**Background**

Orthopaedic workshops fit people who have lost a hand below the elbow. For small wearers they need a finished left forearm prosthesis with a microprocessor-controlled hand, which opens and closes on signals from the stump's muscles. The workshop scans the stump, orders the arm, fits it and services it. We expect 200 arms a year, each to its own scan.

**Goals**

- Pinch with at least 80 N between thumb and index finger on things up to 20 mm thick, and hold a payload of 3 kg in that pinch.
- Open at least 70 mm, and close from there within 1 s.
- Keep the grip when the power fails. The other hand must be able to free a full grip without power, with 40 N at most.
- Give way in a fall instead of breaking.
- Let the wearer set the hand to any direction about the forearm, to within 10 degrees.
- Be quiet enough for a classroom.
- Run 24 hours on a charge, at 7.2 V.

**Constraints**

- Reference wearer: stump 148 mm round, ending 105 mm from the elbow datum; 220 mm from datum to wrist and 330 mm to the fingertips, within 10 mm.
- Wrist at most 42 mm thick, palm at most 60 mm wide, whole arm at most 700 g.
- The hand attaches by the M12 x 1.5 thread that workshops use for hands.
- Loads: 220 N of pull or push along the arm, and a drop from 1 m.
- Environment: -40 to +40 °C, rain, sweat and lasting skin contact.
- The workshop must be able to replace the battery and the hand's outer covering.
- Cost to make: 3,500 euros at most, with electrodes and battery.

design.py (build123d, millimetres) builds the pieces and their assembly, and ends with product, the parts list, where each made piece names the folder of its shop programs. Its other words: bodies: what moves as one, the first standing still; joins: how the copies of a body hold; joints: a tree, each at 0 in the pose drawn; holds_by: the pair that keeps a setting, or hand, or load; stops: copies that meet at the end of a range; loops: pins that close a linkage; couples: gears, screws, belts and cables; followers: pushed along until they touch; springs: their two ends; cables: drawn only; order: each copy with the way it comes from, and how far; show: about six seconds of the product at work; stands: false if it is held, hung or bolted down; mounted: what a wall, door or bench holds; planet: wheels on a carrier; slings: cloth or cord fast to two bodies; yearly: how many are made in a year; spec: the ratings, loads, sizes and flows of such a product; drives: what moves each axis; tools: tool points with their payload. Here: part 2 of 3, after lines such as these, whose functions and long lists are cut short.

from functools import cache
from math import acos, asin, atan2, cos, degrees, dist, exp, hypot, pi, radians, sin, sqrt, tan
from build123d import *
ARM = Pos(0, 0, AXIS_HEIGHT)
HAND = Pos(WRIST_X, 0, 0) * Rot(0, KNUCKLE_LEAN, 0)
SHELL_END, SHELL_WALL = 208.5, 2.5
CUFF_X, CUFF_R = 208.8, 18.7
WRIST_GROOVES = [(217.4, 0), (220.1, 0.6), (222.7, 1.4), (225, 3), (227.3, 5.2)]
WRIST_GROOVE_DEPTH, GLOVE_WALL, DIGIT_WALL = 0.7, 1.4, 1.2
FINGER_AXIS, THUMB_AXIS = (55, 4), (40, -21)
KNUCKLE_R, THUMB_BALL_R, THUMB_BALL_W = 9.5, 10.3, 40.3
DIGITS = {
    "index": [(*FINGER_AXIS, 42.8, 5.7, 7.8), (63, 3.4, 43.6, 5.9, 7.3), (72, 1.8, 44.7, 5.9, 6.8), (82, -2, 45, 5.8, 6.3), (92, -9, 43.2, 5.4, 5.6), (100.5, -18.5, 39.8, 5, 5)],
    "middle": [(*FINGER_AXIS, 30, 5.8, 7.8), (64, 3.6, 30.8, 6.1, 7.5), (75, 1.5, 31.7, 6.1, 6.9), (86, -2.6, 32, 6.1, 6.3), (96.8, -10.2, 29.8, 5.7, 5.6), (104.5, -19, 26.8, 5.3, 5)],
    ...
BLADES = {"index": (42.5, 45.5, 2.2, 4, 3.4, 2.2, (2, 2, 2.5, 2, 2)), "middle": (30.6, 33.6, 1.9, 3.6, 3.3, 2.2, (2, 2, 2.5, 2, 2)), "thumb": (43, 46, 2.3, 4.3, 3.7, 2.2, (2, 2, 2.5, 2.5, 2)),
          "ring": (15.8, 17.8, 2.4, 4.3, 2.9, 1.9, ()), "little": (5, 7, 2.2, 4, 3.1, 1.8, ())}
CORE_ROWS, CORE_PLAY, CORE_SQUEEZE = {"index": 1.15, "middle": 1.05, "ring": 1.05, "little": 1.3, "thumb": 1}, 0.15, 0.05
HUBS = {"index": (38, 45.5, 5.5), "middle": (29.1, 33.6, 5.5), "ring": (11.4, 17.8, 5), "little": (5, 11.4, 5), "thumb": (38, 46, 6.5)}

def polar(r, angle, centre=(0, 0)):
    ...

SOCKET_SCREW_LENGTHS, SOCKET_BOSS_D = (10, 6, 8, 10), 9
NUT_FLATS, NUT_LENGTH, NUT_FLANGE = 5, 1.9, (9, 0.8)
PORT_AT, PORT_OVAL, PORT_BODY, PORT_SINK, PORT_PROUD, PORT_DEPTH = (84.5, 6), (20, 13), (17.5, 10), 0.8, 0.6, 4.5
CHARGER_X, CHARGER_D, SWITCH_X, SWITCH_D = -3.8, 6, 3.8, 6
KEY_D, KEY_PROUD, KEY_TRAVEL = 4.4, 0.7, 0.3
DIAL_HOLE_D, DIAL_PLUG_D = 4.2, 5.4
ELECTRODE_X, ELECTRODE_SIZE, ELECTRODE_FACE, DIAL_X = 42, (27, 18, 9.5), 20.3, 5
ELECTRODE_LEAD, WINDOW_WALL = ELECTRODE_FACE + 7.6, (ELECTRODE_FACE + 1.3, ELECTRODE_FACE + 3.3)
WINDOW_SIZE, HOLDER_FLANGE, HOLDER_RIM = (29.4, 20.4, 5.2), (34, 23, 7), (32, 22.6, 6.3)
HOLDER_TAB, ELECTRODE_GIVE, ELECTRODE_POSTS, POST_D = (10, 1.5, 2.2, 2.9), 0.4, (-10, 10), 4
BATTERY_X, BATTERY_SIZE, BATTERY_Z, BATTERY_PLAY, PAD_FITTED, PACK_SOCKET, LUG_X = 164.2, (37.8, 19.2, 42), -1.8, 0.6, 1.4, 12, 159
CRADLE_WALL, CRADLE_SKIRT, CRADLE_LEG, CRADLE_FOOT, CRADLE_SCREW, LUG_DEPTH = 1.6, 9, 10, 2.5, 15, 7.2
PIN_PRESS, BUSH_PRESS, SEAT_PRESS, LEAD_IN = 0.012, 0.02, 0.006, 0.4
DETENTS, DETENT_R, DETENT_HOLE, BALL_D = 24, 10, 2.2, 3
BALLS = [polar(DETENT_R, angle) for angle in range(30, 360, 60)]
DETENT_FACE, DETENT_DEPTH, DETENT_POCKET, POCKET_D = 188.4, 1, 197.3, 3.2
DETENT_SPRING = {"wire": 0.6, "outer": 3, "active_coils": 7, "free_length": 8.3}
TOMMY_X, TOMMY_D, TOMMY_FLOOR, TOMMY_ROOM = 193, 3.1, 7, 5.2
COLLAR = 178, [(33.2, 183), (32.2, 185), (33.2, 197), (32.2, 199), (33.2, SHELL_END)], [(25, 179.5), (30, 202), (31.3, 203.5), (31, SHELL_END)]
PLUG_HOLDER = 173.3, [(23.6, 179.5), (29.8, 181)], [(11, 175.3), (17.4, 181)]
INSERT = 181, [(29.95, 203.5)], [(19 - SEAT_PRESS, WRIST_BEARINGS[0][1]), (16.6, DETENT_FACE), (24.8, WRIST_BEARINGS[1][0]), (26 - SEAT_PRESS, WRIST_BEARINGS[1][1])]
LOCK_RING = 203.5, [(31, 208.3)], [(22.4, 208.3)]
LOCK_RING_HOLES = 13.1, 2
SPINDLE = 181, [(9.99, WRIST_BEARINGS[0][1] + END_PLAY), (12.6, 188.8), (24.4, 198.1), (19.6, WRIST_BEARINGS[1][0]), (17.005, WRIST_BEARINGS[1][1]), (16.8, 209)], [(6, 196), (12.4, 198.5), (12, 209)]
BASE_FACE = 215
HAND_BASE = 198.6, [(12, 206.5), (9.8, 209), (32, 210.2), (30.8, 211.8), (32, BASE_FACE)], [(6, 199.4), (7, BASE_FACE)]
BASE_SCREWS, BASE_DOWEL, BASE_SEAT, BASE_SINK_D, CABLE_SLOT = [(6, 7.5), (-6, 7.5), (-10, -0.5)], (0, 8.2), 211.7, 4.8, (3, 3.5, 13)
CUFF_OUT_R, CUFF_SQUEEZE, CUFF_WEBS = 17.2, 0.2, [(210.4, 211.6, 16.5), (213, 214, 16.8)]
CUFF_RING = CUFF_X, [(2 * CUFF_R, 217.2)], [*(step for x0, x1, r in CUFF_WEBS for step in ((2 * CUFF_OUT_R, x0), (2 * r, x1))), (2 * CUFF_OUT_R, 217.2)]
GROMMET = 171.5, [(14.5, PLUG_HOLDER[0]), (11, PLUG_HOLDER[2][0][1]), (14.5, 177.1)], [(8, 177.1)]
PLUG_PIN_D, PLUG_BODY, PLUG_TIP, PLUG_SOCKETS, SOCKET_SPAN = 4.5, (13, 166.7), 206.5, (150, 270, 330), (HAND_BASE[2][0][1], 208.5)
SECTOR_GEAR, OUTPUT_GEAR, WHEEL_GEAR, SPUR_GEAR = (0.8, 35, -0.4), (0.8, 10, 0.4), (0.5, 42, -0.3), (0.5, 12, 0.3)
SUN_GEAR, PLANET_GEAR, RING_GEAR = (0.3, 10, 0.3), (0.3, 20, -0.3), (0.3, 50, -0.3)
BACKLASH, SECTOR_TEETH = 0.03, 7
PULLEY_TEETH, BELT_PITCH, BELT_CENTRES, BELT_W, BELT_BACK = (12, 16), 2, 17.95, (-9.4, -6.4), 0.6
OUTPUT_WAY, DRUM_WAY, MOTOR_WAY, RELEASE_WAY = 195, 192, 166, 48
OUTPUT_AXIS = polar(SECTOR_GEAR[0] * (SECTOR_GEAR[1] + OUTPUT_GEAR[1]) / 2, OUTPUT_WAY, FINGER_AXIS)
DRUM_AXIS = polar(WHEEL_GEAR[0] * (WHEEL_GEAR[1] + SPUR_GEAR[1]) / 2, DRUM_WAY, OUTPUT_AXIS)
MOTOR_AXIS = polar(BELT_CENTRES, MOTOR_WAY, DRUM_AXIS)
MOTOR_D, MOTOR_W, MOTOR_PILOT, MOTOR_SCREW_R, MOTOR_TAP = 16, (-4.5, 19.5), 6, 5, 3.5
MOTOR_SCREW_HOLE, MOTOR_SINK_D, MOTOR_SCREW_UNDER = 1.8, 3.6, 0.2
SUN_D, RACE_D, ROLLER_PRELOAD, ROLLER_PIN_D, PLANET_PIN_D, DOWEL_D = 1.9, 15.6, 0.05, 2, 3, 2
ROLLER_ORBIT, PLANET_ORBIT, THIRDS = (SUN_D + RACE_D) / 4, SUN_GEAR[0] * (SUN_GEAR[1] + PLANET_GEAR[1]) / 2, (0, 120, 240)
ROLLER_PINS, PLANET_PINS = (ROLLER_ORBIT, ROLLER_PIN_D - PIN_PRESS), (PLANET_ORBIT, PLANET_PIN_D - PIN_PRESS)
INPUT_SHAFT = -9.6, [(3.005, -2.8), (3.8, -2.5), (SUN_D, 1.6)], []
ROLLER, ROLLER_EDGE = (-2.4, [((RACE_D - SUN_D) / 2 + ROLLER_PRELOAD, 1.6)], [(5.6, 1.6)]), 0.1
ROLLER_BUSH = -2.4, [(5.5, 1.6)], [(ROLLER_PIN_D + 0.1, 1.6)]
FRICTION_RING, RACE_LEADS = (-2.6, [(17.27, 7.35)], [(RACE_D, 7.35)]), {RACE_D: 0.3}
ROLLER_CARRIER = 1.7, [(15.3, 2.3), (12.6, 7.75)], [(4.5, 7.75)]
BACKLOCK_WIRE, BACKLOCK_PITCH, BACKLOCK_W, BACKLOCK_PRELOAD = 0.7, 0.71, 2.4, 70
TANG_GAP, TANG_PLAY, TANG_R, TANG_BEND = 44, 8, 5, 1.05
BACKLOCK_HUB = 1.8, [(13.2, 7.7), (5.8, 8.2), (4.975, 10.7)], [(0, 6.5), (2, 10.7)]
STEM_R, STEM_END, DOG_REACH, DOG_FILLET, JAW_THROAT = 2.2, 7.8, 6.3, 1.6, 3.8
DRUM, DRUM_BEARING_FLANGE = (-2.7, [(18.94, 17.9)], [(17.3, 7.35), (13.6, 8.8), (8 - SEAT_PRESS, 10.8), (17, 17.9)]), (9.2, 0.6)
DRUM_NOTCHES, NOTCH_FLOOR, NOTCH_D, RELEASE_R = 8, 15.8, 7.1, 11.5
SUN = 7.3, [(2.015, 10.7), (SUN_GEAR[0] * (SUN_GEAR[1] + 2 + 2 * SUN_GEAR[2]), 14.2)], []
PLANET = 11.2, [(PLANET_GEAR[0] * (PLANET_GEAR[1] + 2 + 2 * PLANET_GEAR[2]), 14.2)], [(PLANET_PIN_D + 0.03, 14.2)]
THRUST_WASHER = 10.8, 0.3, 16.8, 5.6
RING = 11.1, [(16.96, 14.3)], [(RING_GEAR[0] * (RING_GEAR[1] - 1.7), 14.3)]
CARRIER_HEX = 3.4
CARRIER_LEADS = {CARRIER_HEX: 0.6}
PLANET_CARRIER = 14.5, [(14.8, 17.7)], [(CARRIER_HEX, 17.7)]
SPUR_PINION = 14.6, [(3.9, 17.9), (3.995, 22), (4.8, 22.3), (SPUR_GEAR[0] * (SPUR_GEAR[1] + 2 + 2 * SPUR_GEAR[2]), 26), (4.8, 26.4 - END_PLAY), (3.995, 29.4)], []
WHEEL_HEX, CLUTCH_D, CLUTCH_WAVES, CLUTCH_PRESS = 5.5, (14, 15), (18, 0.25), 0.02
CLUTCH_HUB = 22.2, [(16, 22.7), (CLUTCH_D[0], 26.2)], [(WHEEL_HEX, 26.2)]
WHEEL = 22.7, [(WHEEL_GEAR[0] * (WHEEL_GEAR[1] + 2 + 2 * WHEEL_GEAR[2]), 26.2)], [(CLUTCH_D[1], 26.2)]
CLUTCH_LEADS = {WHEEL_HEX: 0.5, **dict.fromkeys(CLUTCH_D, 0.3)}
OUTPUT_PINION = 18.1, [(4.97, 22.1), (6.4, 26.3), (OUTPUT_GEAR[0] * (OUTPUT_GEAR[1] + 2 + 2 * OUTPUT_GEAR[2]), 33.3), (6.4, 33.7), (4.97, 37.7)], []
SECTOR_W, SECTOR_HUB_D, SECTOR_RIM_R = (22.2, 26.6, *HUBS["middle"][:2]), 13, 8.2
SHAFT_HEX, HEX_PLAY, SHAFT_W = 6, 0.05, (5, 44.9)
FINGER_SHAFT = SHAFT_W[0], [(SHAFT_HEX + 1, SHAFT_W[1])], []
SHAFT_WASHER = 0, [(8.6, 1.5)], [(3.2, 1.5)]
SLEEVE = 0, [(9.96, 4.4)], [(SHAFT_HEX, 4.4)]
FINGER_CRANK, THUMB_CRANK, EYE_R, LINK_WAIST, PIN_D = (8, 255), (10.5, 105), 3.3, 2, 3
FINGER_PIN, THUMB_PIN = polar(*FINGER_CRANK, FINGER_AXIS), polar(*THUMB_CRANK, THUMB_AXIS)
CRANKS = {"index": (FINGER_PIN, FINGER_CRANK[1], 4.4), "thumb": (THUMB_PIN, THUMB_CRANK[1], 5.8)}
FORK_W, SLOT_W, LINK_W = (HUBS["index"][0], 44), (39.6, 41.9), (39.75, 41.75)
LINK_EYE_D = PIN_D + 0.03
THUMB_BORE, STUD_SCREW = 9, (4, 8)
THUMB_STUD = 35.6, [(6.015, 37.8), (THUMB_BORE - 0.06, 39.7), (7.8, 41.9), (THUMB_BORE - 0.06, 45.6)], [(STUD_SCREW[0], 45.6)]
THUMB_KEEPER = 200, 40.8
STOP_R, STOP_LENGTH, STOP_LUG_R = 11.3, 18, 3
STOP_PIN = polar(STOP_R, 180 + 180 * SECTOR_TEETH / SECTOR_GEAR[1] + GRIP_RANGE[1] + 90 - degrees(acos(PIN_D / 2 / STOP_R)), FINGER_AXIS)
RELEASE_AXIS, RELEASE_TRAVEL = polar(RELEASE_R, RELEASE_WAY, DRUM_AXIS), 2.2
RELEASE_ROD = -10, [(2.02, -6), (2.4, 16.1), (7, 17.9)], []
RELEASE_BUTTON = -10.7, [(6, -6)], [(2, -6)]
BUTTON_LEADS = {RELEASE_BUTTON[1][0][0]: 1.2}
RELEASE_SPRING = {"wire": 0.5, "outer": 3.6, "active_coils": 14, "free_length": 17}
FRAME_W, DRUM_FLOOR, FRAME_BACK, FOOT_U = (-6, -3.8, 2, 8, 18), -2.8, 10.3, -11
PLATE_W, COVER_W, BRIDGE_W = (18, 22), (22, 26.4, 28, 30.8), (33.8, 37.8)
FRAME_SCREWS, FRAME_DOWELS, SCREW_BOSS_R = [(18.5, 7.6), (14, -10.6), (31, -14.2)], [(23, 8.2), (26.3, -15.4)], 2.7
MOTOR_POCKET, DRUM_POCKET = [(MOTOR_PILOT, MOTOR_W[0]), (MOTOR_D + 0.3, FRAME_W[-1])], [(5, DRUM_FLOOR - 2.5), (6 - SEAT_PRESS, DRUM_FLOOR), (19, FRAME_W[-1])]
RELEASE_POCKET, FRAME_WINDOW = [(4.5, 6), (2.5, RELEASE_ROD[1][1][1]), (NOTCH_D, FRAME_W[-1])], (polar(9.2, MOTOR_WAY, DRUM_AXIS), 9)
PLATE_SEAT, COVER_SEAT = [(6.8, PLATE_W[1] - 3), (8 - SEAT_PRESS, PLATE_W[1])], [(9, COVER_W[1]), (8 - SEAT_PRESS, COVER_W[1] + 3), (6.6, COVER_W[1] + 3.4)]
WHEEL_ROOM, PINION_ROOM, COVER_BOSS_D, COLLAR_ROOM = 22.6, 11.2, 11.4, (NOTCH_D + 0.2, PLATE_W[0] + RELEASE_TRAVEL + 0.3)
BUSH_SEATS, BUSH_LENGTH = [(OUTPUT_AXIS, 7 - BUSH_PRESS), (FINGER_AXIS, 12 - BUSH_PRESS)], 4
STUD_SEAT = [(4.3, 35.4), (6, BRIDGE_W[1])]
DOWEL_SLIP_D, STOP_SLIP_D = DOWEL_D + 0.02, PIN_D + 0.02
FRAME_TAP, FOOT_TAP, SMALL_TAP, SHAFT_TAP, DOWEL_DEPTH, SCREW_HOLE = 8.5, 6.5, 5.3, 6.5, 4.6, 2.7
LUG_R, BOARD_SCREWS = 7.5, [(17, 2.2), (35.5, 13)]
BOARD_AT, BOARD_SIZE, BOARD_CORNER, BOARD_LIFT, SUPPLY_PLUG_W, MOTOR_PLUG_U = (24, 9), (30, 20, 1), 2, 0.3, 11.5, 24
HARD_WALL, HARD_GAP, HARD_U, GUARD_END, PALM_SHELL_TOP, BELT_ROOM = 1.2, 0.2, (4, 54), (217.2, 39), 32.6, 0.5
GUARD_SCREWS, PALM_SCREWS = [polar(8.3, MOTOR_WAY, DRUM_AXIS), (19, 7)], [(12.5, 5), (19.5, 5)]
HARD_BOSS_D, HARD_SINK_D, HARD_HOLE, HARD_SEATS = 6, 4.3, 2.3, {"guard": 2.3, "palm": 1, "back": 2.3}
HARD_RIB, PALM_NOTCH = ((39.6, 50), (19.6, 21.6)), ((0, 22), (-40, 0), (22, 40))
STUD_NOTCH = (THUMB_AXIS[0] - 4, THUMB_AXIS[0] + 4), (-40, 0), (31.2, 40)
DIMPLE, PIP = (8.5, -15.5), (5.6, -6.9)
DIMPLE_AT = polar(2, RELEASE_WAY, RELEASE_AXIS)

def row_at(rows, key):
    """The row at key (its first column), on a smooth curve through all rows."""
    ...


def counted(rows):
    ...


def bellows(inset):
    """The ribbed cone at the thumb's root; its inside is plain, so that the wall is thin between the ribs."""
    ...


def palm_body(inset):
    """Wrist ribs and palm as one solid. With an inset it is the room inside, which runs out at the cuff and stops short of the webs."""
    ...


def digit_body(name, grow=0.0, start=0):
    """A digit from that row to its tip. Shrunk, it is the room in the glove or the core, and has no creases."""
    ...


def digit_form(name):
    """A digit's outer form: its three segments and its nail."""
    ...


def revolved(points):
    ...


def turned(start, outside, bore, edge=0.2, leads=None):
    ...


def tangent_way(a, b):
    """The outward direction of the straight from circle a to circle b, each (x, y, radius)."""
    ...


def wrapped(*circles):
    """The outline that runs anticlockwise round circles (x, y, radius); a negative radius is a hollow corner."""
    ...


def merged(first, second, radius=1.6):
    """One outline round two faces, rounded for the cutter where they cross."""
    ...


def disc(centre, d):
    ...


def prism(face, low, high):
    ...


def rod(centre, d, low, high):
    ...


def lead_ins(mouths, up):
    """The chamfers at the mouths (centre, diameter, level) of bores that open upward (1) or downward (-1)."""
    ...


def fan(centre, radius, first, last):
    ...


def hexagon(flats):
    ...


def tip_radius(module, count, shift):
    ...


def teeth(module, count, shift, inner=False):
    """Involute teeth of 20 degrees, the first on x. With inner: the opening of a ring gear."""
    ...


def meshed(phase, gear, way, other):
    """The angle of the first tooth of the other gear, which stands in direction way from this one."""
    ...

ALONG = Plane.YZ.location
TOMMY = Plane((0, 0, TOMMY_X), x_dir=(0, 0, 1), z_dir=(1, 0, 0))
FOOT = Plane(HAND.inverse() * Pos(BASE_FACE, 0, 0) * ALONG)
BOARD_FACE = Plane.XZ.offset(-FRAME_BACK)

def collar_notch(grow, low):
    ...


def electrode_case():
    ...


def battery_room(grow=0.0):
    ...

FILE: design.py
def make_charging_port():
    with BuildPart() as port:
        with BuildSketch(Plane.XY.offset(-PORT_SINK)):
            Ellipse(PORT_OVAL[0] / 2, PORT_OVAL[1] / 2)
        extrude(amount=PORT_SINK + PORT_PROUD)
        fillet(port.edges().sort_by(Axis.Z)[-1], 0.6)
        with BuildSketch():
            Ellipse(PORT_BODY[0] / 2, PORT_BODY[1] / 2)
        extrude(amount=-PORT_DEPTH)
        for x, d in ((CHARGER_X, CHARGER_D), (SWITCH_X, SWITCH_D)):
            add(Pos(x, 0) * turned(-PORT_DEPTH, [(d + 0.1, PORT_PROUD - 1), (d - 1, PORT_PROUD)], [], 0), mode=Mode.SUBTRACT)
    return port.part


def holder_outside():
    with BuildPart() as form:
        for (length, width, corner), low, high in ((HOLDER_FLANGE, ELECTRODE_FACE + 0.2, WINDOW_WALL[0]), (WINDOW_SIZE, *WINDOW_WALL), (HOLDER_RIM, WINDOW_WALL[1], WINDOW_WALL[1] + 1.5)):
            with BuildSketch(Plane.XY.offset(low)):
                RectangleRounded(length, width, corner)
            extrude(amount=high - low)
        chamfer(form.edges().group_by(Axis.Z)[0] + form.edges().group_by(Axis.Z)[-1], 0.6)
    return form.part


def holder_tabs():
    width, depth, height, level = HOLDER_TAB
    with BuildPart() as tabs:
        with Locations(*((side * ELECTRODE_SIZE[0] / 2, 0, ELECTRODE_FACE + level) for side in (1, -1))):
            Box(2 * depth, width, height)
    return tabs.part


def holder_window():
    with BuildPart() as window:
        with BuildSketch(Plane.XY.offset(ELECTRODE_FACE - 5)):
            RectangleRounded(ELECTRODE_SIZE[0] - 0.3, ELECTRODE_SIZE[1] - 0.3, 3.85)
        extrude(amount=25)
        add(holder_tabs(), mode=Mode.SUBTRACT)
    return window.part


def make_electrode_holder():
    with BuildPart() as holder:
        add(holder_outside())
        add(holder_window(), mode=Mode.SUBTRACT)
    return holder.part


def make_battery_cradle():
    _, thick, length = BATTERY_SIZE
    floor = BATTERY_X - length - PAD_FITTED
    with BuildPart() as cradle:
        add(prism(battery_room(CRADLE_WALL), floor - CRADLE_WALL, floor + CRADLE_SKIRT))
        with BuildSketch(Plane.XY.offset(floor)):
            Rectangle(CRADLE_LEG, thick + BATTERY_PLAY + 2 * CRADLE_WALL)
        extrude(amount=LUG_X - floor)
        with BuildSketch(Plane.XY.offset(LUG_X - CRADLE_FOOT)):
            RectangleRounded(CRADLE_LEG, 2 * CRADLE_SCREW + 7, 3.5)
            with Locations((0, CRADLE_SCREW), (0, -CRADLE_SCREW)):
                Circle(1.7, mode=Mode.SUBTRACT)
        extrude(amount=CRADLE_FOOT)
        add(prism(battery_room(), floor, LUG_X), mode=Mode.SUBTRACT)
        with BuildSketch(Plane.XY.offset(floor)):
            with Locations((PACK_SOCKET, 0), (-PACK_SOCKET, 0)):
                RectangleRounded(7, 10, 2)
        extrude(amount=-CRADLE_WALL, mode=Mode.SUBTRACT)
    return cradle.part


def make_collar():
    with BuildPart() as collar:
        add(turned(*COLLAR, 0.3))
        add(TOMMY * rod((0, 0), TOMMY_ROOM, 0, CUFF_R), mode=Mode.SUBTRACT)
        add(collar_notch(0, COLLAR[0]), mode=Mode.SUBTRACT)
    return collar.part


def make_plug_holder():
    return turned(*PLUG_HOLDER, 0.3)


def make_coupling_insert():
    with BuildPart() as insert:
        add(turned(*INSERT, 0.3))
        with Locations((0, 0, DETENT_FACE)):
            with PolarLocations(DETENT_R, DETENTS):
                Cylinder(DETENT_HOLE / 2, 2 * DETENT_DEPTH, mode=Mode.SUBTRACT)
        add(TOMMY * rod((0, 0), TOMMY_D, 0, CUFF_R), mode=Mode.SUBTRACT)
    return insert.part


def make_lock_ring():
    with BuildPart() as ring:
        add(turned(*LOCK_RING, 0.4))
        with PolarLocations(LOCK_RING_HOLES[0], 4):
            Cylinder(LOCK_RING_HOLES[1] / 2, 2 * SHELL_END, align=(Align.CENTER, Align.CENTER, Align.MIN), mode=Mode.SUBTRACT)
    return ring.part


def make_spindle():
    with BuildPart() as spindle:
        add(turned(*SPINDLE, 0.3))
        add([rod(at, POCKET_D, DETENT_FACE, DETENT_POCKET) for at in BALLS], mode=Mode.SUBTRACT)
        add(TOMMY * rod((0, 0), TOMMY_D, TOMMY_FLOOR, CUFF_R), mode=Mode.SUBTRACT)
    return spindle.part


BALL_X = DETENT_FACE + sqrt(BALL_D ** 2 - DETENT_HOLE ** 2) / 2
DETENT_SPRING["fitted_length"] = DETENT_POCKET - BALL_X - sqrt(BALL_D ** 2 - (DETENT_SPRING["outer"] - 2 * DETENT_SPRING["wire"]) ** 2) / 2
RELEASE_SPRING["fitted_length"] = RELEASE_POCKET[0][1] - RELEASE_BUTTON[1][0][1]


def coil(wire, outer, fitted_length, **_):
    return turned(0, [(outer, fitted_length)], [(outer - 2 * wire, fitted_length)], 0)


def make_detent_spring():
    return coil(**DETENT_SPRING)


def make_hand_base():
    with BuildPart() as base:
        add(turned(*HAND_BASE, 0.3))
        for at in BASE_SCREWS:
            add(Pos(*at) * turned(CUFF_X, [(BASE_SINK_D, BASE_SEAT), (SCREW_HOLE, BASE_FACE)], [], 0), mode=Mode.SUBTRACT)
        add(rod(BASE_DOWEL, DOWEL_SLIP_D, BASE_FACE - DOWEL_DEPTH, BASE_FACE), mode=Mode.SUBTRACT)
        with BuildSketch(Plane.XY.offset(BASE_FACE)):
            SlotCenterPoint((CABLE_SLOT[2] / 2, 0), (0, 0), CABLE_SLOT[0])
        extrude(amount=-CABLE_SLOT[1], mode=Mode.SUBTRACT)
    return base.part


def make_cuff_ring():
    return turned(*CUFF_RING, 0.25)


def cuff(outside):
    """The glove's cuff, from outside with the grooves for the ring's webs, or from inside with the bead that lies in the base."""
    if outside:
        return ALONG * turned(CUFF_X + 0.4, [*CUFF_RING[2][:-1], (2 * CUFF_OUT_R, WRIST_GROOVES[0][0])], [], 0)
    seat = [*HAND_BASE[1][2:-1], (HAND_BASE[1][-1][0], WRIST_GROOVES[0][0] - 0.5)]
    return ALONG * turned(CUFF_X - 6, [(d - 2 * CUFF_SQUEEZE, x) for d, x in seat], [], 0)


FINGERS = "index", "middle", "ring", "little"


def pip(inset):
    return HAND * Pos(*RELEASE_AXIS, PIP[1]) * Solid.make_sphere(PIP[0] - inset, Plane.YZ)


@cache
def glove_outside():
    with BuildPart() as form:
        for solid in (palm_body(0), bellows(0), cuff(True), pip(0), *(HAND * digit_form(name) for name in FINGERS)):
            add(solid)
    return form.part


@cache
def palm_room():
    with BuildPart() as room:
        add(palm_body(GLOVE_WALL))
        add(bellows(GLOVE_WALL - 0.3))
    return room.part


@cache
def glove_room():
    with BuildPart() as room:
        for solid in (palm_room(), cuff(False), pip(DIGIT_WALL), *(HAND * digit_body(name, -DIGIT_WALL) for name in FINGERS)):
            add(solid)
    return room.part


def make_glove():
    """One closed skin from the cuff to the fingertips, which is pulled on and off; the thumb stall is bonded into its seat."""
    with BuildPart() as glove:
        add(glove_outside())
        add(glove_room(), mode=Mode.SUBTRACT)
        add(HAND * digit_body("thumb"), mode=Mode.SUBTRACT)
    return glove.part


@cache
def stall_room():
    with BuildPart() as room:
        add(digit_body("thumb", -DIGIT_WALL))
        add(HAND.inverse() * palm_room())
    return room.part


def make_thumb_stall():
    """The thumb stands over the index finger in the mould's pull, so its skin is moulded apart and bonded into the glove all round"""
    with BuildPart() as stall:
        add(digit_form("thumb"))
        add(stall_room(), mode=Mode.SUBTRACT)
    return stall.part


def pivot(name):
    return THUMB_AXIS if name == "thumb" else FINGER_AXIS


def blade_line(name, k):
    return Vector(row_at(counted(DIGITS[name]), k)[:2])


def blade_middle(name):
    return Edge.make_three_point_arc(*(blade_line(name, k) for k in (0, *BLADES[name][2:4])))


def blade_holes(name):
    """The holes that key the core's bond, evenly spaced along the blade's middle: (centre, diameter)."""
    return [(tuple(blade_middle(name) @ (0.28 + 0.15 * k))[:2], d) for k, d in enumerate(BLADES[name][-1])]


def flank(start, through, end, circles):
    """Three points of the arc near these that touches both circles (centre, radius)."""
    for _ in range(6):
        centre = Edge.make_three_point_arc(start, through, end).arc_center
        start, end = (min((at + (at - centre).normalized() * side * r for side in (1, -1)), key=lambda p: (p - near).length) for (at, r), near in zip(circles, (start, end)))
    return start, through, end


def blade(name, play=0.0):
    middle, (hub_r, bend_r, end_r) = blade_middle(name), (r + play for r in (HUBS[name][2], *BLADES[name][4:6]))
    sides = [flank(*(middle @ t + (middle % t).cross(Vector(0, 0, side)) * r for t, r in ((0, hub_r), (0.5, bend_r), (1, end_r))), ((middle @ 0, hub_r), (middle @ 1, end_r))) for side in (1, -1)]
    with BuildSketch() as outline:
        with BuildLine():
            ThreePointArc(*sides[0])
            ThreePointArc(sides[0][2], middle @ 1 + (middle % 1) * end_r, sides[1][2])
            ThreePointArc(*sides[1])
            ThreePointArc(sides[1][0], middle @ 0 - (middle % 0) * hub_r, sides[0][0])
        make_face()
    return outline.face()


def fork(name):
    return wrapped((*pivot(name), HUBS[name][2]), (*CRANKS[name][0], EYE_R))


@cache
def blank(name):
    """A digit's metal before its holes: hub, curved blade and, on index finger and thumb, the fork for the link."""
    low, high = BLADES[name][:2]
    with BuildPart() as metal:
        extrude(Pos(0, 0, low) * blade(name), high - low, dir=(0, 0, 1))
        if name in CRANKS:
            add(prism(fork(name), *FORK_W))
            add(prism(merged(blade(name), fork(name)), low, FORK_W[1]))
        else:
            add(rod(FINGER_AXIS, 2 * HUBS[name][2], *HUBS[name][:2]))
    return metal.part


def digit(name):
    with BuildPart() as piece:
        add(blank(name))
        add([rod(at, d, 0, 50) for at, d in blade_holes(name)], mode=Mode.SUBTRACT)
        if name == "thumb":
            add(rod(THUMB_AXIS, THUMB_BORE, 0, 50), mode=Mode.SUBTRACT)
            add(keeper_plane() * rod((0, 0), 2, 0, THUMB_BORE), mode=Mode.SUBTRACT)
        else:
            add(prism(Pos(*FINGER_AXIS) * hexagon(SHAFT_HEX + HEX_PLAY), 0, 50), mode=Mode.SUBTRACT)
        if name in CRANKS:
            pin, crank, root = CRANKS[name]
            add(rod(pin, PIN_D - PIN_PRESS, 0, 50), mode=Mode.SUBTRACT)
            with Locations(Location((*polar(root, crank, pivot(name)), SLOT_W[0]), (0, 0, crank))):
                Box(3 * EYE_R, 6 * EYE_R, SLOT_W[1] - SLOT_W[0], align=(Align.MIN, Align.CENTER, Align.MIN), mode=Mode.SUBTRACT)
    return piece.part


def keeper_plane():
    return Plane((*THUMB_AXIS, THUMB_KEEPER[1]), x_dir=(0, 0, 1), z_dir=(*polar(1, THUMB_KEEPER[0]), 0))


def make_index_finger():
    return digit("index")


def make_middle_finger():
    return digit("middle")


def make_ring_finger():
    return digit("ring")


def make_little_finger():
    return digit("little")


def make_thumb():
    return digit("thumb")


def digit_core(name):
    """It slides on along the blade's arc."""
    low, high = BLADES[name][:2]
    with BuildPart() as core:
        add(digit_body(name, CORE_SQUEEZE - DIGIT_WALL, CORE_ROWS[name]))
        add(prism(blade(name, CORE_PLAY), low - CORE_PLAY, high + CORE_PLAY), mode=Mode.SUBTRACT)
    return core.part


def make_index_core():
    return digit_core("index")


def make_middle_core():
    return digit_core("middle")


def make_ring_core():
    return digit_core("ring")


def make_little_core():
    return digit_core("little")


def make_thumb_core():
    return digit_core("thumb")


# Corners that the frame's levels, the bearing plate and the gear cover share.
FOOT_CORNERS = (FOOT_U + 4, FRAME_BACK - 4, 4), (FOOT_U + 7.5, -5, 7.5)
BACK_BOSS, PALM_BOSS, FAR_BOSS = [(*at, SCREW_BOSS_R) for at in FRAME_SCREWS]
DOWEL_BOSS, BACK_CORNER = (*FRAME_DOWELS[1], 2.2), (37, FRAME_BACK - 2.5, 2.5)
MOTOR_CORNER = (*MOTOR_AXIS, -MOTOR_D / 2 - 1.2)
MOTOR_SCREWS = [polar(side * MOTOR_SCREW_R, MOTOR_WAY, MOTOR_AXIS) for side in (1, -1)]
# The faces on which belt guard and palm shell are screwed; like the board's, their z points into the metal.
PALM_WAY = tangent_way(FOOT_CORNERS[1], DOWEL_BOSS)
BELT_FACE, PALM_FACE = Plane.XY.offset(FRAME_W[0]), Plane((*polar(FOOT_CORNERS[1][2], PALM_WAY, FOOT_CORNERS[1]), 0), x_dir=(*polar(1, PALM_WAY + 90), 0), z_dir=(*polar(-1, PALM_WAY), 0))
HARD_SCREWS = {"guard": (BELT_FACE, GUARD_SCREWS), "palm": (PALM_FACE, [(s, -w) for s, w in PALM_SCREWS]), "back": (BOARD_FACE, BOARD_SCREWS)}
# The mouths of the bores that have a lead-in: centre, diameter and level.
FRAME_MOUTHS = [(DRUM_AXIS, *DRUM_POCKET[2]), (DRUM_AXIS, *DRUM_POCKET[1]), (MOTOR_AXIS, *MOTOR_POCKET[0]), (RELEASE_AXIS, *RELEASE_POCKET[2]), *((at, DOWEL_D, FRAME_W[-1]) for at in FRAME_DOWELS)]
PLATE_MOUTHS = [(DRUM_AXIS, *PLATE_SEAT[1]), *((at, d, PLATE_W[1]) for at, d in BUSH_SEATS), (STOP_PIN, STOP_SLIP_D, PLATE_W[1])]
PLATE_UNDER_MOUTHS = [(at, DOWEL_SLIP_D, PLATE_W[0]) for at in FRAME_DOWELS]
COVER_MOUTHS = [(DRUM_AXIS, COVER_SEAT[1][0], COVER_W[1]), *((at, d, BRIDGE_W[0]) for at, d in BUSH_SEATS), *((at, DOWEL_SLIP_D, COVER_W[0]) for at in FRAME_DOWELS)]
COVER_TOP_MOUTHS = [(STOP_PIN, PIN_D - PIN_PRESS, BRIDGE_W[1]), (THUMB_AXIS, *STUD_SEAT[1])]


def frame_levels():
    """The frame's outlines from the belt's side to the top."""
    return [wrapped(*FOOT_CORNERS, (16, -16.5, -6.5), (*DRUM_AXIS, 7.2), (22, FRAME_BACK - 4, 4)), wrapped(*FOOT_CORNERS, (12, -17, -4.2), (*DRUM_AXIS, 10.9), BACK_CORNER),
            wrapped(*FOOT_CORNERS, DOWEL_BOSS, FAR_BOSS, BACK_CORNER), wrapped(BACK_BOSS, PALM_BOSS, DOWEL_BOSS, FAR_BOSS, BACK_CORNER)]


def make_frame():
    belt_side, wall, *_, top = FRAME_W
    with BuildPart() as frame:
        add([prism(level, low, high) for level, low, high in zip(frame_levels(), FRAME_W, FRAME_W[1:])])
        split(bisect_by=FOOT, keep=Keep.TOP)
        add(Pos(*MOTOR_AXIS) * turned(belt_side, MOTOR_POCKET, [], 0), mode=Mode.SUBTRACT)
        add(Pos(*DRUM_AXIS) * turned(belt_side, DRUM_POCKET, [], 0), mode=Mode.SUBTRACT)
        add(Pos(*RELEASE_AXIS) * turned(wall, RELEASE_POCKET, [], 0), mode=Mode.SUBTRACT)
        add(rod(*FRAME_WINDOW, DRUM_FLOOR, top), mode=Mode.SUBTRACT)
        add([rod(at, MOTOR_SCREW_HOLE, belt_side, 0) for at in MOTOR_SCREWS], mode=Mode.SUBTRACT)
        add([Solid.make_cone(MOTOR_SINK_D / 2, 0, MOTOR_SINK_D / 2, Plane((*at, belt_side))) for at in MOTOR_SCREWS], mode=Mode.SUBTRACT)
        add([rod(at, 2.5, top - FRAME_TAP, top) for at in FRAME_SCREWS] + [rod(at, DOWEL_D, top - DOWEL_DEPTH, top) for at in FRAME_DOWELS], mode=Mode.SUBTRACT)
        add([FOOT * rod(at, 2.5, 0, FOOT_TAP) for at in BASE_SCREWS] + [FOOT * rod(BASE_DOWEL, DOWEL_D, 0, DOWEL_DEPTH)], mode=Mode.SUBTRACT)
        add([face * rod(at, 2, 0, SMALL_TAP) for face, places in HARD_SCREWS.values() for at in places], mode=Mode.SUBTRACT)
        add(lead_ins(FRAME_MOUTHS, 1), mode=Mode.SUBTRACT)
    return frame.part


def stop_lug():
    """The circles round the stop pin and the knuckle's bush, which bearing plate and gear cover share."""
    return (*STOP_PIN, STOP_LUG_R), (*FINGER_AXIS, LUG_R), (*polar(LUG_R + 2.2, 146, FINGER_AXIS), -2.1)


def plate_outline():
    return wrapped(BACK_BOSS, MOTOR_CORNER, PALM_BOSS, DOWEL_BOSS, FAR_BOSS, *stop_lug(), BACK_CORNER)


def make_bearing_plate():
    low, high = PLATE_W
    with BuildPart() as plate:
        add(prism(plate_outline(), low, high))
        add(Pos(*DRUM_AXIS) * turned(low, PLATE_SEAT, [], 0), mode=Mode.SUBTRACT)
        add(rod(RELEASE_AXIS, COLLAR_ROOM[0], low, COLLAR_ROOM[1]), mode=Mode.SUBTRACT)
        holes = [*BUSH_SEATS, (STOP_PIN, STOP_SLIP_D), *((at, SCREW_HOLE) for at in FRAME_SCREWS), *((at, DOWEL_SLIP_D) for at in FRAME_DOWELS)]
        add([rod(at, d, low, high) for at, d in holes], mode=Mode.SUBTRACT)
        add(lead_ins(PLATE_MOUTHS, 1) + lead_ins(PLATE_UNDER_MOUTHS, -1), mode=Mode.SUBTRACT)
    return plate.part


def cover_outlines():
    """The gear cover's flange, and the bridge that carries the upper bushes and the thumb."""
    thumb_lug = (32.6, -13.6, -2.6), (*THUMB_AXIS, 5.8), (49.6, -14.4, -3.2)
    return (wrapped(BACK_BOSS, MOTOR_CORNER, PALM_BOSS, DOWEL_BOSS, FAR_BOSS, (35.5, -9.5, 3), (33.5, 5.5, 2.5), (27.5, FRAME_BACK - 2.1, 2.1)),
            wrapped((29, 4.8, 2.5), (28.5, -7.5, 3), *thumb_lug, *stop_lug()))


def make_gear_cover():
    (seat, roof, screw_face, boss), (under, top), (flange, bridge) = COVER_W, BRIDGE_W, cover_outlines()
    with BuildPart() as cover:
        add(prism(merged(bridge, disc(DRUM_AXIS, COVER_BOSS_D)), screw_face, boss))
        add(prism(bridge, boss, under))
        add(prism(flange, seat, under), mode=Mode.INTERSECT)
        add([prism(flange, seat, screw_face), prism(bridge, under, top)])
        add(rod(OUTPUT_AXIS, WHEEL_ROOM, seat, roof), mode=Mode.SUBTRACT)
        add(Pos(*DRUM_AXIS) * turned(seat, COVER_SEAT, [], 0), mode=Mode.SUBTRACT)
        add(rod(OUTPUT_AXIS, PINION_ROOM, seat, under), mode=Mode.SUBTRACT)
        add([rod(at, d, under, top) for at, d in (*BUSH_SEATS, (STOP_PIN, PIN_D - PIN_PRESS))], mode=Mode.SUBTRACT)
        add(Pos(*THUMB_AXIS) * turned(under, STUD_SEAT, [], 0), mode=Mode.SUBTRACT)
        add([rod(at, SCREW_HOLE, seat, screw_face) for at in FRAME_SCREWS] + [rod(at, DOWEL_SLIP_D, seat, seat + DOWEL_DEPTH) for at in FRAME_DOWELS], mode=Mode.SUBTRACT)
        add(lead_ins(COVER_MOUTHS, -1) + lead_ins(COVER_TOP_MOUTHS, 1), mode=Mode.SUBTRACT)
    return cover.part


def belt_outline(off):
    return wrapped(*((*at, pulley_radius(count) + off) for at, count in zip((MOTOR_AXIS, DRUM_AXIS), PULLEY_TEETH)))


def block(u, v, w):
    """A box between these limits."""
    return Solid.make_box(u[1] - u[0], v[1] - v[0], w[1] - w[0], Plane((u[0], v[0], w[0])))


def screw_bosses(name, foot=0.0):
    face, places = HARD_SCREWS[name]
    return [face * rod(at, HARD_BOSS_D, -12, -foot) for at in places]


def screw_holes(name):
    face, places = HARD_SCREWS[name]
    return [face * Pos(*at) * turned(-12, [(HARD_SINK_D, -HARD_SEATS[name]), (HARD_HOLE, 0)], [], 0) for at in places]


def make_belt_guard():
    """A cap that fills the heel of the glove, with a pocket for the belt and a dimple round the release button."""
    with BuildPart() as pocket:
        add(prism(belt_outline(BELT_BACK + BELT_ROOM), BELT_W[0] - BELT_ROOM, FRAME_W[0]))
        add(rod(MOTOR_AXIS, 9.6, BELT_W[0] - 2 * BELT_ROOM, FRAME_W[0]))
        add(screw_bosses("guard")[0], mode=Mode.SUBTRACT)
    with BuildPart() as guard:
        add(block((-10, GUARD_END[1]), (-30, 30), (-30, FRAME_W[0])))
        split(bisect_by=FOOT.offset(GUARD_END[0] - BASE_FACE), keep=Keep.TOP)
        add(HAND.inverse() * palm_body(GLOVE_WALL), mode=Mode.INTERSECT)
        add([pocket.part, *screw_holes("guard")], mode=Mode.SUBTRACT)
        add(Pos(*DIMPLE_AT, DIMPLE[1]) * Solid.make_sphere(DIMPLE[0]), mode=Mode.SUBTRACT)
        add(rod(RELEASE_AXIS, RELEASE_BUTTON[1][0][0] + 0.6, -20, 0), mode=Mode.SUBTRACT)
    return guard.part


def hard_shell(name, side, top, foot):
    """One half of the hard wall under the glove, with its screw bosses and its rib; it leaves the knuckles free."""
    half = sorted((side * HARD_GAP / 2, side * 40))
    with BuildPart() as hollow:
        add(HAND.inverse() * palm_body(GLOVE_WALL + HARD_WALL))
        add(screw_bosses(name, foot), mode=Mode.SUBTRACT)
        add(block(HARD_RIB[0], half, HARD_RIB[1]) - prism(plate_outline(), *PLATE_W), mode=Mode.SUBTRACT)
    with BuildPart() as shell:
        add(block(HARD_U, half, (FRAME_W[0] + HARD_GAP, top)))
        add(block((GUARD_END[1] + HARD_GAP, HARD_U[1]), half, (-20, 0)))
        add(rod(FINGER_AXIS, 2 * KNUCKLE_R, -20, 60), mode=Mode.SUBTRACT)
        add(HAND.inverse() * palm_body(GLOVE_WALL), mode=Mode.INTERSECT)
        add([hollow.part, *screw_holes(name)], mode=Mode.SUBTRACT)
    return shell.part


def make_back_shell():
    """Its two bosses also clamp the board."""
    return hard_shell("back", 1, 60, BOARD_LIFT + BOARD_SIZE[2])


def make_palm_shell():
    with BuildPart() as shell:
        add(hard_shell("palm", -1, PALM_SHELL_TOP, 0))
        add([block(*PALM_NOTCH), block(*STUD_NOTCH)], mode=Mode.SUBTRACT)
    return shell.part


def make_input_shaft():
    return turned(*INPUT_SHAFT)

def make_roller():
    return turned(*ROLLER, ROLLER_EDGE)


def make_roller_bush():
    return turned(*ROLLER_BUSH)


def make_friction_ring():
    return turned(*FRICTION_RING, leads=RACE_LEADS)


def carrier(steps, orbit, d, leads=None):
    with BuildPart() as piece:
        add(turned(*steps, leads=leads))
        with PolarLocations(orbit, len(THIRDS)):
            Hole(d / 2)
    return piece.part


def on_flank(angle, along, across, radius):
    """A circle beside the line on which a tang at that angle lies."""
    return *polar(across, angle + 90, polar(along, angle)), radius


def about_x(nose_r, *circles):
    """The outline from a circle on the axis out round these circles and their mirror images."""
    return wrapped((0, 0, nose_r), *((x, -y, r) for x, y, r in circles), *circles[::-1])


def jaw_outline():
    """The carrier's jaw lies midway between two pins; each flank meets its tang flat."""
    angle, wire = TANG_GAP / 2 + TANG_PLAY, BACKLOCK_WIRE / 2
    return Rot(0, 0, -THIRDS[1] / 2) * about_x(JAW_THROAT / 2, on_flank(angle, 3.4, wire + 1, -1), on_flank(angle, 14, wire - 2, 2))


def make_roller_carrier():
    with BuildPart() as piece:
        add(carrier(ROLLER_CARRIER, *ROLLER_PINS))
        add(prism(jaw_outline(), 0, 50), mode=Mode.SUBTRACT)
    return piece.part


def make_planet_carrier():
    with BuildPart() as piece:
        add(carrier(PLANET_CARRIER, *PLANET_PINS, CARRIER_LEADS))
        add(prism(hexagon(CARRIER_HEX + HEX_PLAY), 0, 50), mode=Mode.SUBTRACT)
    return piece.part


BACKLOCK_R = (RACE_D - BACKLOCK_WIRE) / 2
# The degrees of coil that a tang's bend takes up, those left between the two bends, and the radius at which a tang's straight ends.
TANG_LEAD = degrees(asin(TANG_BEND / (BACKLOCK_R - TANG_BEND)))
BACKLOCK_WRAP, TANG_END = 6 * 360 - TANG_GAP - 2 * TANG_LEAD, TANG_BEND / tan(radians(TANG_LEAD))


def make_backlock_spring():
    """Six close coils that press on the friction ring's bore. The carrier's jaw drags a tang and frees them; the hub's dog pushes one and jams them.

    They drag with 11 N mm, and hold 195 at a friction of 0.08. A full pinch sends back 94 N mm, which is 680 MPa in the tang's bend; the clutch slips by 157, at 1130 MPa.
    """
    height = BACKLOCK_PITCH * BACKLOCK_WRAP / 360
    coils = [Pos(0, 0, BACKLOCK_WIRE / 2 + height * k / 12) * Rot(0, 0, TANG_GAP / 2 + TANG_LEAD + BACKLOCK_WRAP * k / 12) * Edge.make_helix(BACKLOCK_PITCH, height / 12, BACKLOCK_R) for k in range(12)]
    tangs = []
    for end, onward, angle in ((coils[0] @ 0, -(coils[0] % 0), TANG_GAP / 2), (coils[-1] @ 1, coils[-1] % 1, -TANG_GAP / 2)):
        bend = Edge.make_tangent_arc(end, onward, (*polar(TANG_END, angle), end.Z + onward.Z * TANG_BEND))
        tangs += [bend, Edge.make_line(bend @ 1, bend @ 1 + (bend % 1) * (TANG_END - TANG_R))]
    path = Wire(coils + tangs)
    with BuildPart() as spring:
        with BuildSketch(Plane(path @ 0, z_dir=path % 0)):
            Circle(BACKLOCK_WIRE / 2)
        sweep(path=path)
    return spring.part


def dog_outline():
    """The stem, a neck, and the dog, whose flanks meet the tangs flat."""
    angle, wire = TANG_GAP / 2 - TANG_PLAY, BACKLOCK_WIRE / 2
    neck = on_flank(angle, TANG_R - 0.1, DOG_FILLET - wire, -DOG_FILLET)
    root = sqrt((STEM_R + DOG_FILLET + 0.01) ** 2 - neck[1] ** 2), *neck[1:]
    return about_x(STEM_R, root, neck, on_flank(angle, DOG_REACH, -wire - 0.2, 0.2))


def make_backlock_hub():
    with BuildPart() as round_dog:
        add(rod((0, 0), RACE_D, BACKLOCK_HUB[0], STEM_END))
        add(prism(dog_outline(), 0, STEM_END), mode=Mode.SUBTRACT)
    with BuildPart() as hub:
        add(turned(*BACKLOCK_HUB))
        add(round_dog.part, mode=Mode.SUBTRACT)
    return hub.part


def make_drum():
    with BuildPart() as drum:
        add(turned(*DRUM))
        with Locations((0, 0, NOTCH_FLOOR)):
            with PolarLocations(RELEASE_R, DRUM_NOTCHES):
                Cylinder(NOTCH_D / 2, NOTCH_D, align=(Align.CENTER, Align.CENTER, Align.MIN), mode=Mode.SUBTRACT)
    return drum.part


def toothed_span(steps):
    """From where to where a gear blank has its largest diameter."""
    start, outside, _ = steps
    k = outside.index(max(outside))
    return outside[k - 1][1] if k else start, outside[k][1]


def geared(steps, gear, leads=None):
    """A turned blank with teeth cut into its largest step."""
    with BuildPart() as gaps:
        add(rod((0, 0), 2 * tip_radius(*gear) + 1, *toothed_span(steps)))
        add(prism(teeth(*gear), *toothed_span(steps)), mode=Mode.SUBTRACT)
    with BuildPart() as piece:
        add(turned(*steps, leads=leads))
        add(gaps.part, mode=Mode.SUBTRACT)
    return piece.part


def make_sun_gear():
    return geared(SUN, SUN_GEAR)


def make_planet():
    return geared(PLANET, PLANET_GEAR)


def make_ring_gear():
    with BuildPart() as ring:
        add(turned(*RING))
        add(prism(teeth(*RING_GEAR, inner=True), *toothed_span(RING)), mode=Mode.SUBTRACT)
    return ring.part


def make_thrust_washer():
    _, thick, outer, bore = THRUST_WASHER
    return turned(0, [(outer, thick)], [(bore, thick)], 0)


def with_hexagon(steps, gear, across, low, high):
    """A pinion with six flats milled on its shaft."""
    with BuildPart() as flats:
        add(rod((0, 0), 2 * across, low, high))
        add(prism(hexagon(across), low, high), mode=Mode.SUBTRACT)
    with BuildPart() as pinion:
        add(geared(steps, gear))
        add(flats.part, mode=Mode.SUBTRACT)
    return pinion.part


def make_spur_pinion():
    return with_hexagon(SPUR_PINION, SPUR_GEAR, CARRIER_HEX, SPUR_PINION[0], SPUR_PINION[1][0][1])


def make_spur_wheel():
    return geared(WHEEL, WHEEL_GEAR, CLUTCH_LEADS)


def make_clutch_hub():
    with BuildPart() as hub:
        add(turned(*CLUTCH_HUB, leads=CLUTCH_LEADS))
        add(prism(hexagon(WHEEL_HEX + HEX_PLAY), 0, 50), mode=Mode.SUBTRACT)
    return hub.part


def make_output_pinion():
    (_, low), (_, high) = OUTPUT_PINION[1][:2]
    return with_hexagon(OUTPUT_PINION, OUTPUT_GEAR, WHEEL_HEX, low, high)


def sector_outline():
    half = 180 * SECTOR_TEETH / SECTOR_GEAR[1]
    return merged(fan((0, 0), tip_radius(*SECTOR_GEAR), -half, half), disc((0, 0), SECTOR_HUB_D))


def make_sector():
    """Hub, web and a raised rim, which leaves room for the middle finger's hub."""
    hub, web, step, top = SECTOR_W
    with BuildPart() as sector:
        add(prism(sector_outline(), web, top))
        add(prism(teeth(*SECTOR_GEAR), web, top), mode=Mode.INTERSECT)
        add(rod((0, 0), 2 * SECTOR_RIM_R, step, top), mode=Mode.SUBTRACT)
        add(rod((0, 0), SECTOR_HUB_D, hub, web))
        add(prism(hexagon(SHAFT_HEX + HEX_PLAY), hub, top), mode=Mode.SUBTRACT)
    return sector.part


def make_finger_shaft():
    low, high = SHAFT_W
    with BuildPart() as shaft:
        add(prism(hexagon(SHAFT_HEX), low, high))
        add(turned(*FINGER_SHAFT, 0.5), mode=Mode.INTERSECT)
        add([rod((0, 0), 3, low, low + SHAFT_TAP), rod((0, 0), 3, high - SHAFT_TAP, high)], mode=Mode.SUBTRACT)
    return shaft.part


def make_shaft_washer():
    return turned(*SHAFT_WASHER)


def make_sleeve():
    with BuildPart() as sleeve:
        add(turned(*SLEEVE))
        add(prism(hexagon(SHAFT_HEX + HEX_PLAY), 0, SLEEVE[1][0][1]), mode=Mode.SUBTRACT)
    return sleeve.part


LINK_LENGTH = dist(FINGER_PIN, THUMB_PIN)


def link_outline():
    waists = [(x, side * (LINK_WAIST + 4), -4) for side, xs in ((-1, (5, LINK_LENGTH - 5)), (1, (LINK_LENGTH - 5, 5))) for x in xs]
    return wrapped((0, 0, EYE_R), *waists[:2], (LINK_LENGTH, 0, EYE_R), *waists[2:])


def make_link():
    with BuildPart() as link:
        add(prism(link_outline(), 0, LINK_W[1] - LINK_W[0]))
        with Locations((0, 0), (LINK_LENGTH, 0)):
            Hole(LINK_EYE_D / 2)
    return link.part


def make_thumb_stud():
    return turned(*THUMB_STUD)


def make_release_rod():
    return turned(*RELEASE_ROD)


def make_release_button():
    return turned(*RELEASE_BUTTON, leads=BUTTON_LEADS)


def make_release_spring():
    return coil(**RELEASE_SPRING)


BOARD_HOLES = [(u - BOARD_AT[0], BOARD_AT[1] - w) for u, w in BOARD_SCREWS]


def board_sheet(thickness):
    with BuildPart() as sheet:
        with BuildSketch():
            RectangleRounded(*BOARD_SIZE[:2], BOARD_CORNER)
            with Locations(*BOARD_HOLES):
                Circle(1.1, mode=Mode.SUBTRACT)
        extrude(amount=thickness)
    return sheet.part


def make_control_board():
    return board_sheet(BOARD_SIZE[2])


# Bought pieces.
def screw(d, length, head, recess):
    """head: its outline as (radius, height); recess: across the flats of its socket."""
    with BuildPart() as piece:
        add(revolved([(0, -length), (0.38 * d, -length), (d / 2, 0.12 * d - length), (d / 2, 0), *head, (0, head[-1][1])]))
        add(prism(hexagon(recess), 0.45 * head[-1][1], head[-1][1]), mode=Mode.SUBTRACT)
    return piece.part


def make_cap_screw(d, length):
    head, key = {2.5: (4.5, 2), 3: (5.5, 2.5)}[d]
    return screw(d, length, [(head / 2, 0), (head / 2, 0.9 * d), (head / 2 - 0.08 * d, d)], key)


def make_button_screw(d, length):
    r, high, key = {2.5: (2.35, 1.4, 1.5), 3: (2.85, 1.65, 2), 4: (3.8, 2.2, 2.5)}[d]
    return screw(d, length, [(r, 0), (r, 0.15 * high), (0.91 * r, 0.4 * high), (0.7 * r, 0.76 * high), (0.44 * r, high)], key)


def cross_screw(*outline):
    with BuildPart() as piece:
        add(revolved(outline))
        with Locations(*(Location((0, 0, outline[-1][1]), (0, 0, a)) for a in (0, 90))):
            Box(1.6, 0.35, 1.2, mode=Mode.SUBTRACT)
    return piece.part


def make_shell_screw():
    return cross_screw((0, -5), (0.75, -5), (1, -4.75), (1, 0), (2, 0), (2, 0.7), (1.2, 1.6), (0, 1.6))


def make_motor_screw():
    return cross_screw((0, -4), (0.6, -4), (0.8, -3.8), (0.8, -0.8), (1.5, -0.1), (1.5, 0), (0, 0))


def make_set_screw():
    with BuildPart() as piece:
        add(revolved([(0, -3), (0.75, -3), (1, -2.75), (1, 0), (0, 0)]))
        add(prism(hexagon(0.9), -1.2, 0), mode=Mode.SUBTRACT)
    return piece.part


def make_dowel(d, length):
    return turned(0, [(d, length)], [], d / 10)


def make_ring(bore, outer, width, edge=0.0):
    return turned(0, [(outer, width)], [(bore, width)], edge)


def make_bearing(bore, outer, width):
    """Its inner and its outer ring."""
    step = 0.32 * (outer - bore)
    return make_ring(bore, bore + step, width, 0.1), make_ring(bore + 1.14 * step, outer, width, 0.03 * bore)


def make_flanged_bearing(bore, outer, width, flange):
    inner, plain = make_bearing(bore, outer, width)
    with BuildPart() as ring:
        add(plain)
        add(make_ring(outer - 0.6, *flange))
    return inner, ring.part


def make_tolerance_ring():
    (bore, outer), (count, strip), width = CLUTCH_D, CLUTCH_WAVES, WHEEL[1][0][1] - WHEEL[0]
    with BuildPart() as ring:
        add(make_ring(bore - CLUTCH_PRESS, outer + CLUTCH_PRESS, width))
        with PolarLocations(bore / 2 + strip + 1, count):
            Cylinder(1, 2 * width, mode=Mode.SUBTRACT)
    return ring.part


def make_ball():
    with BuildPart() as ball:
        Sphere(BALL_D / 2)
    return ball.part


def make_socket_nut():
    with BuildPart() as nut:
        add(turned(-NUT_FLANGE[1], [(NUT_FLANGE[0], 0)], [], 0.25))
        add(prism(hexagon(NUT_FLATS), 0, NUT_LENGTH))
        Hole(1.5)
    return nut.part


def make_o_ring(bore, cord):
    with BuildPart() as ring:
        Torus((bore + cord) / 2, cord / 2)
    return ring.part


def make_grommet():
    return turned(*GROMMET, 0.5)


def make_board_pad():
    return board_sheet(BOARD_LIFT)


def make_dial_plug():
    return turned(-3.6, [(DIAL_HOLE_D + 0.7, -SHELL_WALL - 0.2), (DIAL_HOLE_D, 0), (DIAL_PLUG_D, 0.5)], [], 0.25)


def make_panel_part(d, outside, bore=()):
    """A round body with the boss from which its moulded-in lead comes."""
    with BuildPart() as part:
        add(turned(-PORT_DEPTH, [(d, PORT_PROUD - 1), *outside], list(bore), 0.15))
        with Locations((0, 0, -PORT_DEPTH)):
            Box(3, 3, 3)
    return part.part


def make_charging_contact():
    return make_panel_part(CHARGER_D, [(CHARGER_D - 1.2, PORT_PROUD)])


def make_switch():
    """Its case, and its key, which stands proud of the port even when pressed."""
    floor = PORT_PROUD - 2.5
    return make_panel_part(SWITCH_D, [], [(0, floor), (KEY_D + 0.1, PORT_PROUD - 1)]), turned(floor + KEY_TRAVEL, [(KEY_D, PORT_PROUD + KEY_PROUD)], [], 0.4)


def make_electrode():
    length, _, thick = ELECTRODE_SIZE
    with BuildPart() as electrode:
        add(electrode_case())
        add(holder_tabs(), mode=Mode.SUBTRACT)
        with BuildSketch(Plane.XY.offset(ELECTRODE_FACE)):
            SlotOverall(14, 4, rotation=90)
            with Locations((9, 0), (-9, 0)):
                SlotOverall(9, 4, rotation=90)
        extrude(amount=-0.5)
        with Locations((DIAL_X, 0, ELECTRODE_FACE + thick)):
            Cylinder(3.2, 0.8, mode=Mode.SUBTRACT)
            Box(4, 0.7, 2.4, mode=Mode.SUBTRACT)
        with Locations((length / 2, 0, ELECTRODE_LEAD)):
            Box(4, 5, 2, mode=Mode.SUBTRACT)
    return electrode.part


def make_battery():
    with BuildPart() as pack:
        with BuildSketch(Plane.XY.offset(BATTERY_X)):
            SlotOverall(*BATTERY_SIZE[:2])
        extrude(amount=-BATTERY_SIZE[2])
        chamfer(pack.edges().group_by(Axis.Z)[0] + pack.edges().group_by(Axis.Z)[-1], 0.6)
        with Locations(*((side * PACK_SOCKET, 0, BATTERY_X - BATTERY_SIZE[2]) for side in (1, -1))):
            Box(3, 7.5, 6, mode=Mode.SUBTRACT)
    return pack.part


def make_battery_pad():
    with BuildPart() as pad:
        with BuildSketch():
            RectangleRounded(15, 15, 2)
        extrude(amount=2)
    return pad.part


def make_coaxial_plug():
    """Four rings on a pin: supply, ground and two signals. Three keyed sockets lie round its body."""
    rings = [step for k in range(3) for step in ((PLUG_PIN_D, PLUG_TIP - 6 + 2 * k), (PLUG_PIN_D - 0.3, PLUG_TIP - 5.5 + 2 * k))]
    with BuildPart() as plug:
        add(turned(PLUG_BODY[1], [(PLUG_BODY[0], GROMMET[0]), (GROMMET[2][0][0] + 0.2, GROMMET[2][0][1]), (9.4, GROMMET[2][0][1] + 1.2), *rings, (PLUG_PIN_D, PLUG_TIP)], [], 0))
        with Locations(*(Location((*polar(PLUG_BODY[0] / 2, a), PLUG_BODY[1] + 3), (0, 0, a)) for a in PLUG_SOCKETS)):
            Box(3, 4, 2.6, mode=Mode.SUBTRACT)
    return plug.part


def make_coaxial_socket():
    return turned(SOCKET_SPAN[0], [(HAND_BASE[2][1][0] - 0.05, SOCKET_SPAN[1])], [(PLUG_PIN_D + 0.1, PLUG_TIP + 0.5), (0, SOCKET_SPAN[1])], leads={PLUG_PIN_D + 0.1: 0.6})


def make_motor():
    face, back = MOTOR_W
    with BuildPart() as motor:
        add(turned(face - 1.2, [(MOTOR_PILOT - 0.03, face), (MOTOR_D, back)], [(2.04, face + 4), (11, back - 2), (0, back)], 0.2))
        add([rod(polar(side * MOTOR_SCREW_R, 0), 1.6, face, face + MOTOR_TAP) for side in (1, -1)], mode=Mode.SUBTRACT)
        with Locations((4, 3, back), (4, -3, back)):
            Box(1.2, 0.4, 3)
    return motor.part


def make_motor_rotor():
    return turned(BELT_W[0] - 0.5, [(2, MOTOR_W[0] + 4.2), (10.6, MOTOR_W[1] - 2.2)], [], 0.15)


def pulley_radius(count):
    return count * BELT_PITCH / (2 * pi) - 0.25


def make_pulley(count, bore, steps):
    with BuildPart() as grooves:
        with BuildSketch(Plane.XY.offset(BELT_W[0] - 0.1)):
            with PolarLocations(pulley_radius(count) - 0.15, count):
                Circle(0.55)
        extrude(amount=BELT_W[1] - BELT_W[0] + 0.3)
    with BuildPart() as pulley:
        add(turned(*steps, [(bore, steps[1][-1][1])], 0))
        add(grooves.part, mode=Mode.SUBTRACT)
    return pulley.part


def make_motor_pulley():
    return make_pulley(PULLEY_TEETH[0], 2.03, (BELT_W[0] - 0.5, [(8.4, BELT_W[0] - 0.1), (2 * pulley_radius(PULLEY_TEETH[0]), BELT_W[1] + 0.2)]))


def make_drum_pulley():
    return make_pulley(PULLEY_TEETH[1], 3.03, (BELT_W[0] - 0.1, [(2 * pulley_radius(PULLEY_TEETH[1]), BELT_W[1] + 0.2), (3.9, DRUM_FLOOR - 2.5)]))


def make_belt():
    with BuildPart() as belt:
        add(prism(belt_outline(BELT_BACK), *BELT_W))
        add(prism(belt_outline(0), *BELT_W), mode=Mode.SUBTRACT)
    return belt.part


# Placing. H is the hand's frame and X the wrist's axis, both in the product.
H, X = ARM * HAND, ARM * ALONG
FLIP = Rot(180, 0, 0)
OUTPUT_PHASE = meshed(180, SECTOR_GEAR, OUTPUT_WAY, OUTPUT_GEAR)
SPUR_PHASE = meshed(OUTPUT_PHASE, WHEEL_GEAR, DRUM_WAY, SPUR_GEAR)
PLANET_PHASES = [SPUR_PHASE + a - a * RING_GEAR[1] / PLANET_GEAR[1] for a in THIRDS]
SUN_PHASE = SPUR_PHASE + meshed(0, PLANET_GEAR, 180, SUN_GEAR)
PLANETS = [polar(PLANET_ORBIT, SPUR_PHASE + a, DRUM_AXIS) for a in THIRDS]
ROLLERS = [polar(ROLLER_ORBIT, a + 60, DRUM_AXIS) for a in THIRDS]
LINK_WAY = degrees(atan2(THUMB_PIN[1] - FINGER_PIN[1], THUMB_PIN[0] - FINGER_PIN[0]))


def on(centre, w=0.0, angle=0.0):
    return H * Pos(*centre, w) * Rot(0, 0, angle)


if __name__ == "__main__":
    bearing_63, bearing_84, bearing_85, bearing_6800, bearing_6803 = make_bearing(3, 6, 2.5), make_bearing(4, 8, 3), make_flanged_bearing(5, 8, 2.5, DRUM_BEARING_FLANGE), make_bearing(10, 19, 5), make_bearing(17, 26, 5)
    socket_nut, side_screw, holder, electrode, switch = make_socket_nut(), make_button_screw(3, SOCKET_SCREW_LENGTHS[0]), make_electrode_holder(), make_electrode(), make_switch()
    dial_plug, ball, detent_spring, roller, planet, sleeve = make_dial_plug(), make_ball(), make_detent_spring(), make_roller(), make_planet(), make_sleeve()
    planet_pin, roller_pin, frame_dowel, link_pin = make_dowel(PLANET_PIN_D, 6), make_dowel(ROLLER_PIN_D, 10), make_dowel(DOWEL_D, 12), make_dowel(PIN_D, 6)
    base_screw, frame_screw, motor_screw, shell_screw, shaft_screw = make_cap_screw(2.5, 8), make_button_screw(2.5, 16), make_motor_screw(), make_shell_screw(), make_button_screw(3, 6)
    pinion_bush, finger_bush, roller_bush, shaft_washer = make_ring(5, 7, BUSH_LENGTH, 0.2), make_ring(10, 12, BUSH_LENGTH, 0.2), make_roller_bush(), make_shaft_washer()
    cradle_screw, cradle_insert = make_cap_screw(3, 8), turned(-4, [(4, 0)], [(3, 0)], 0)
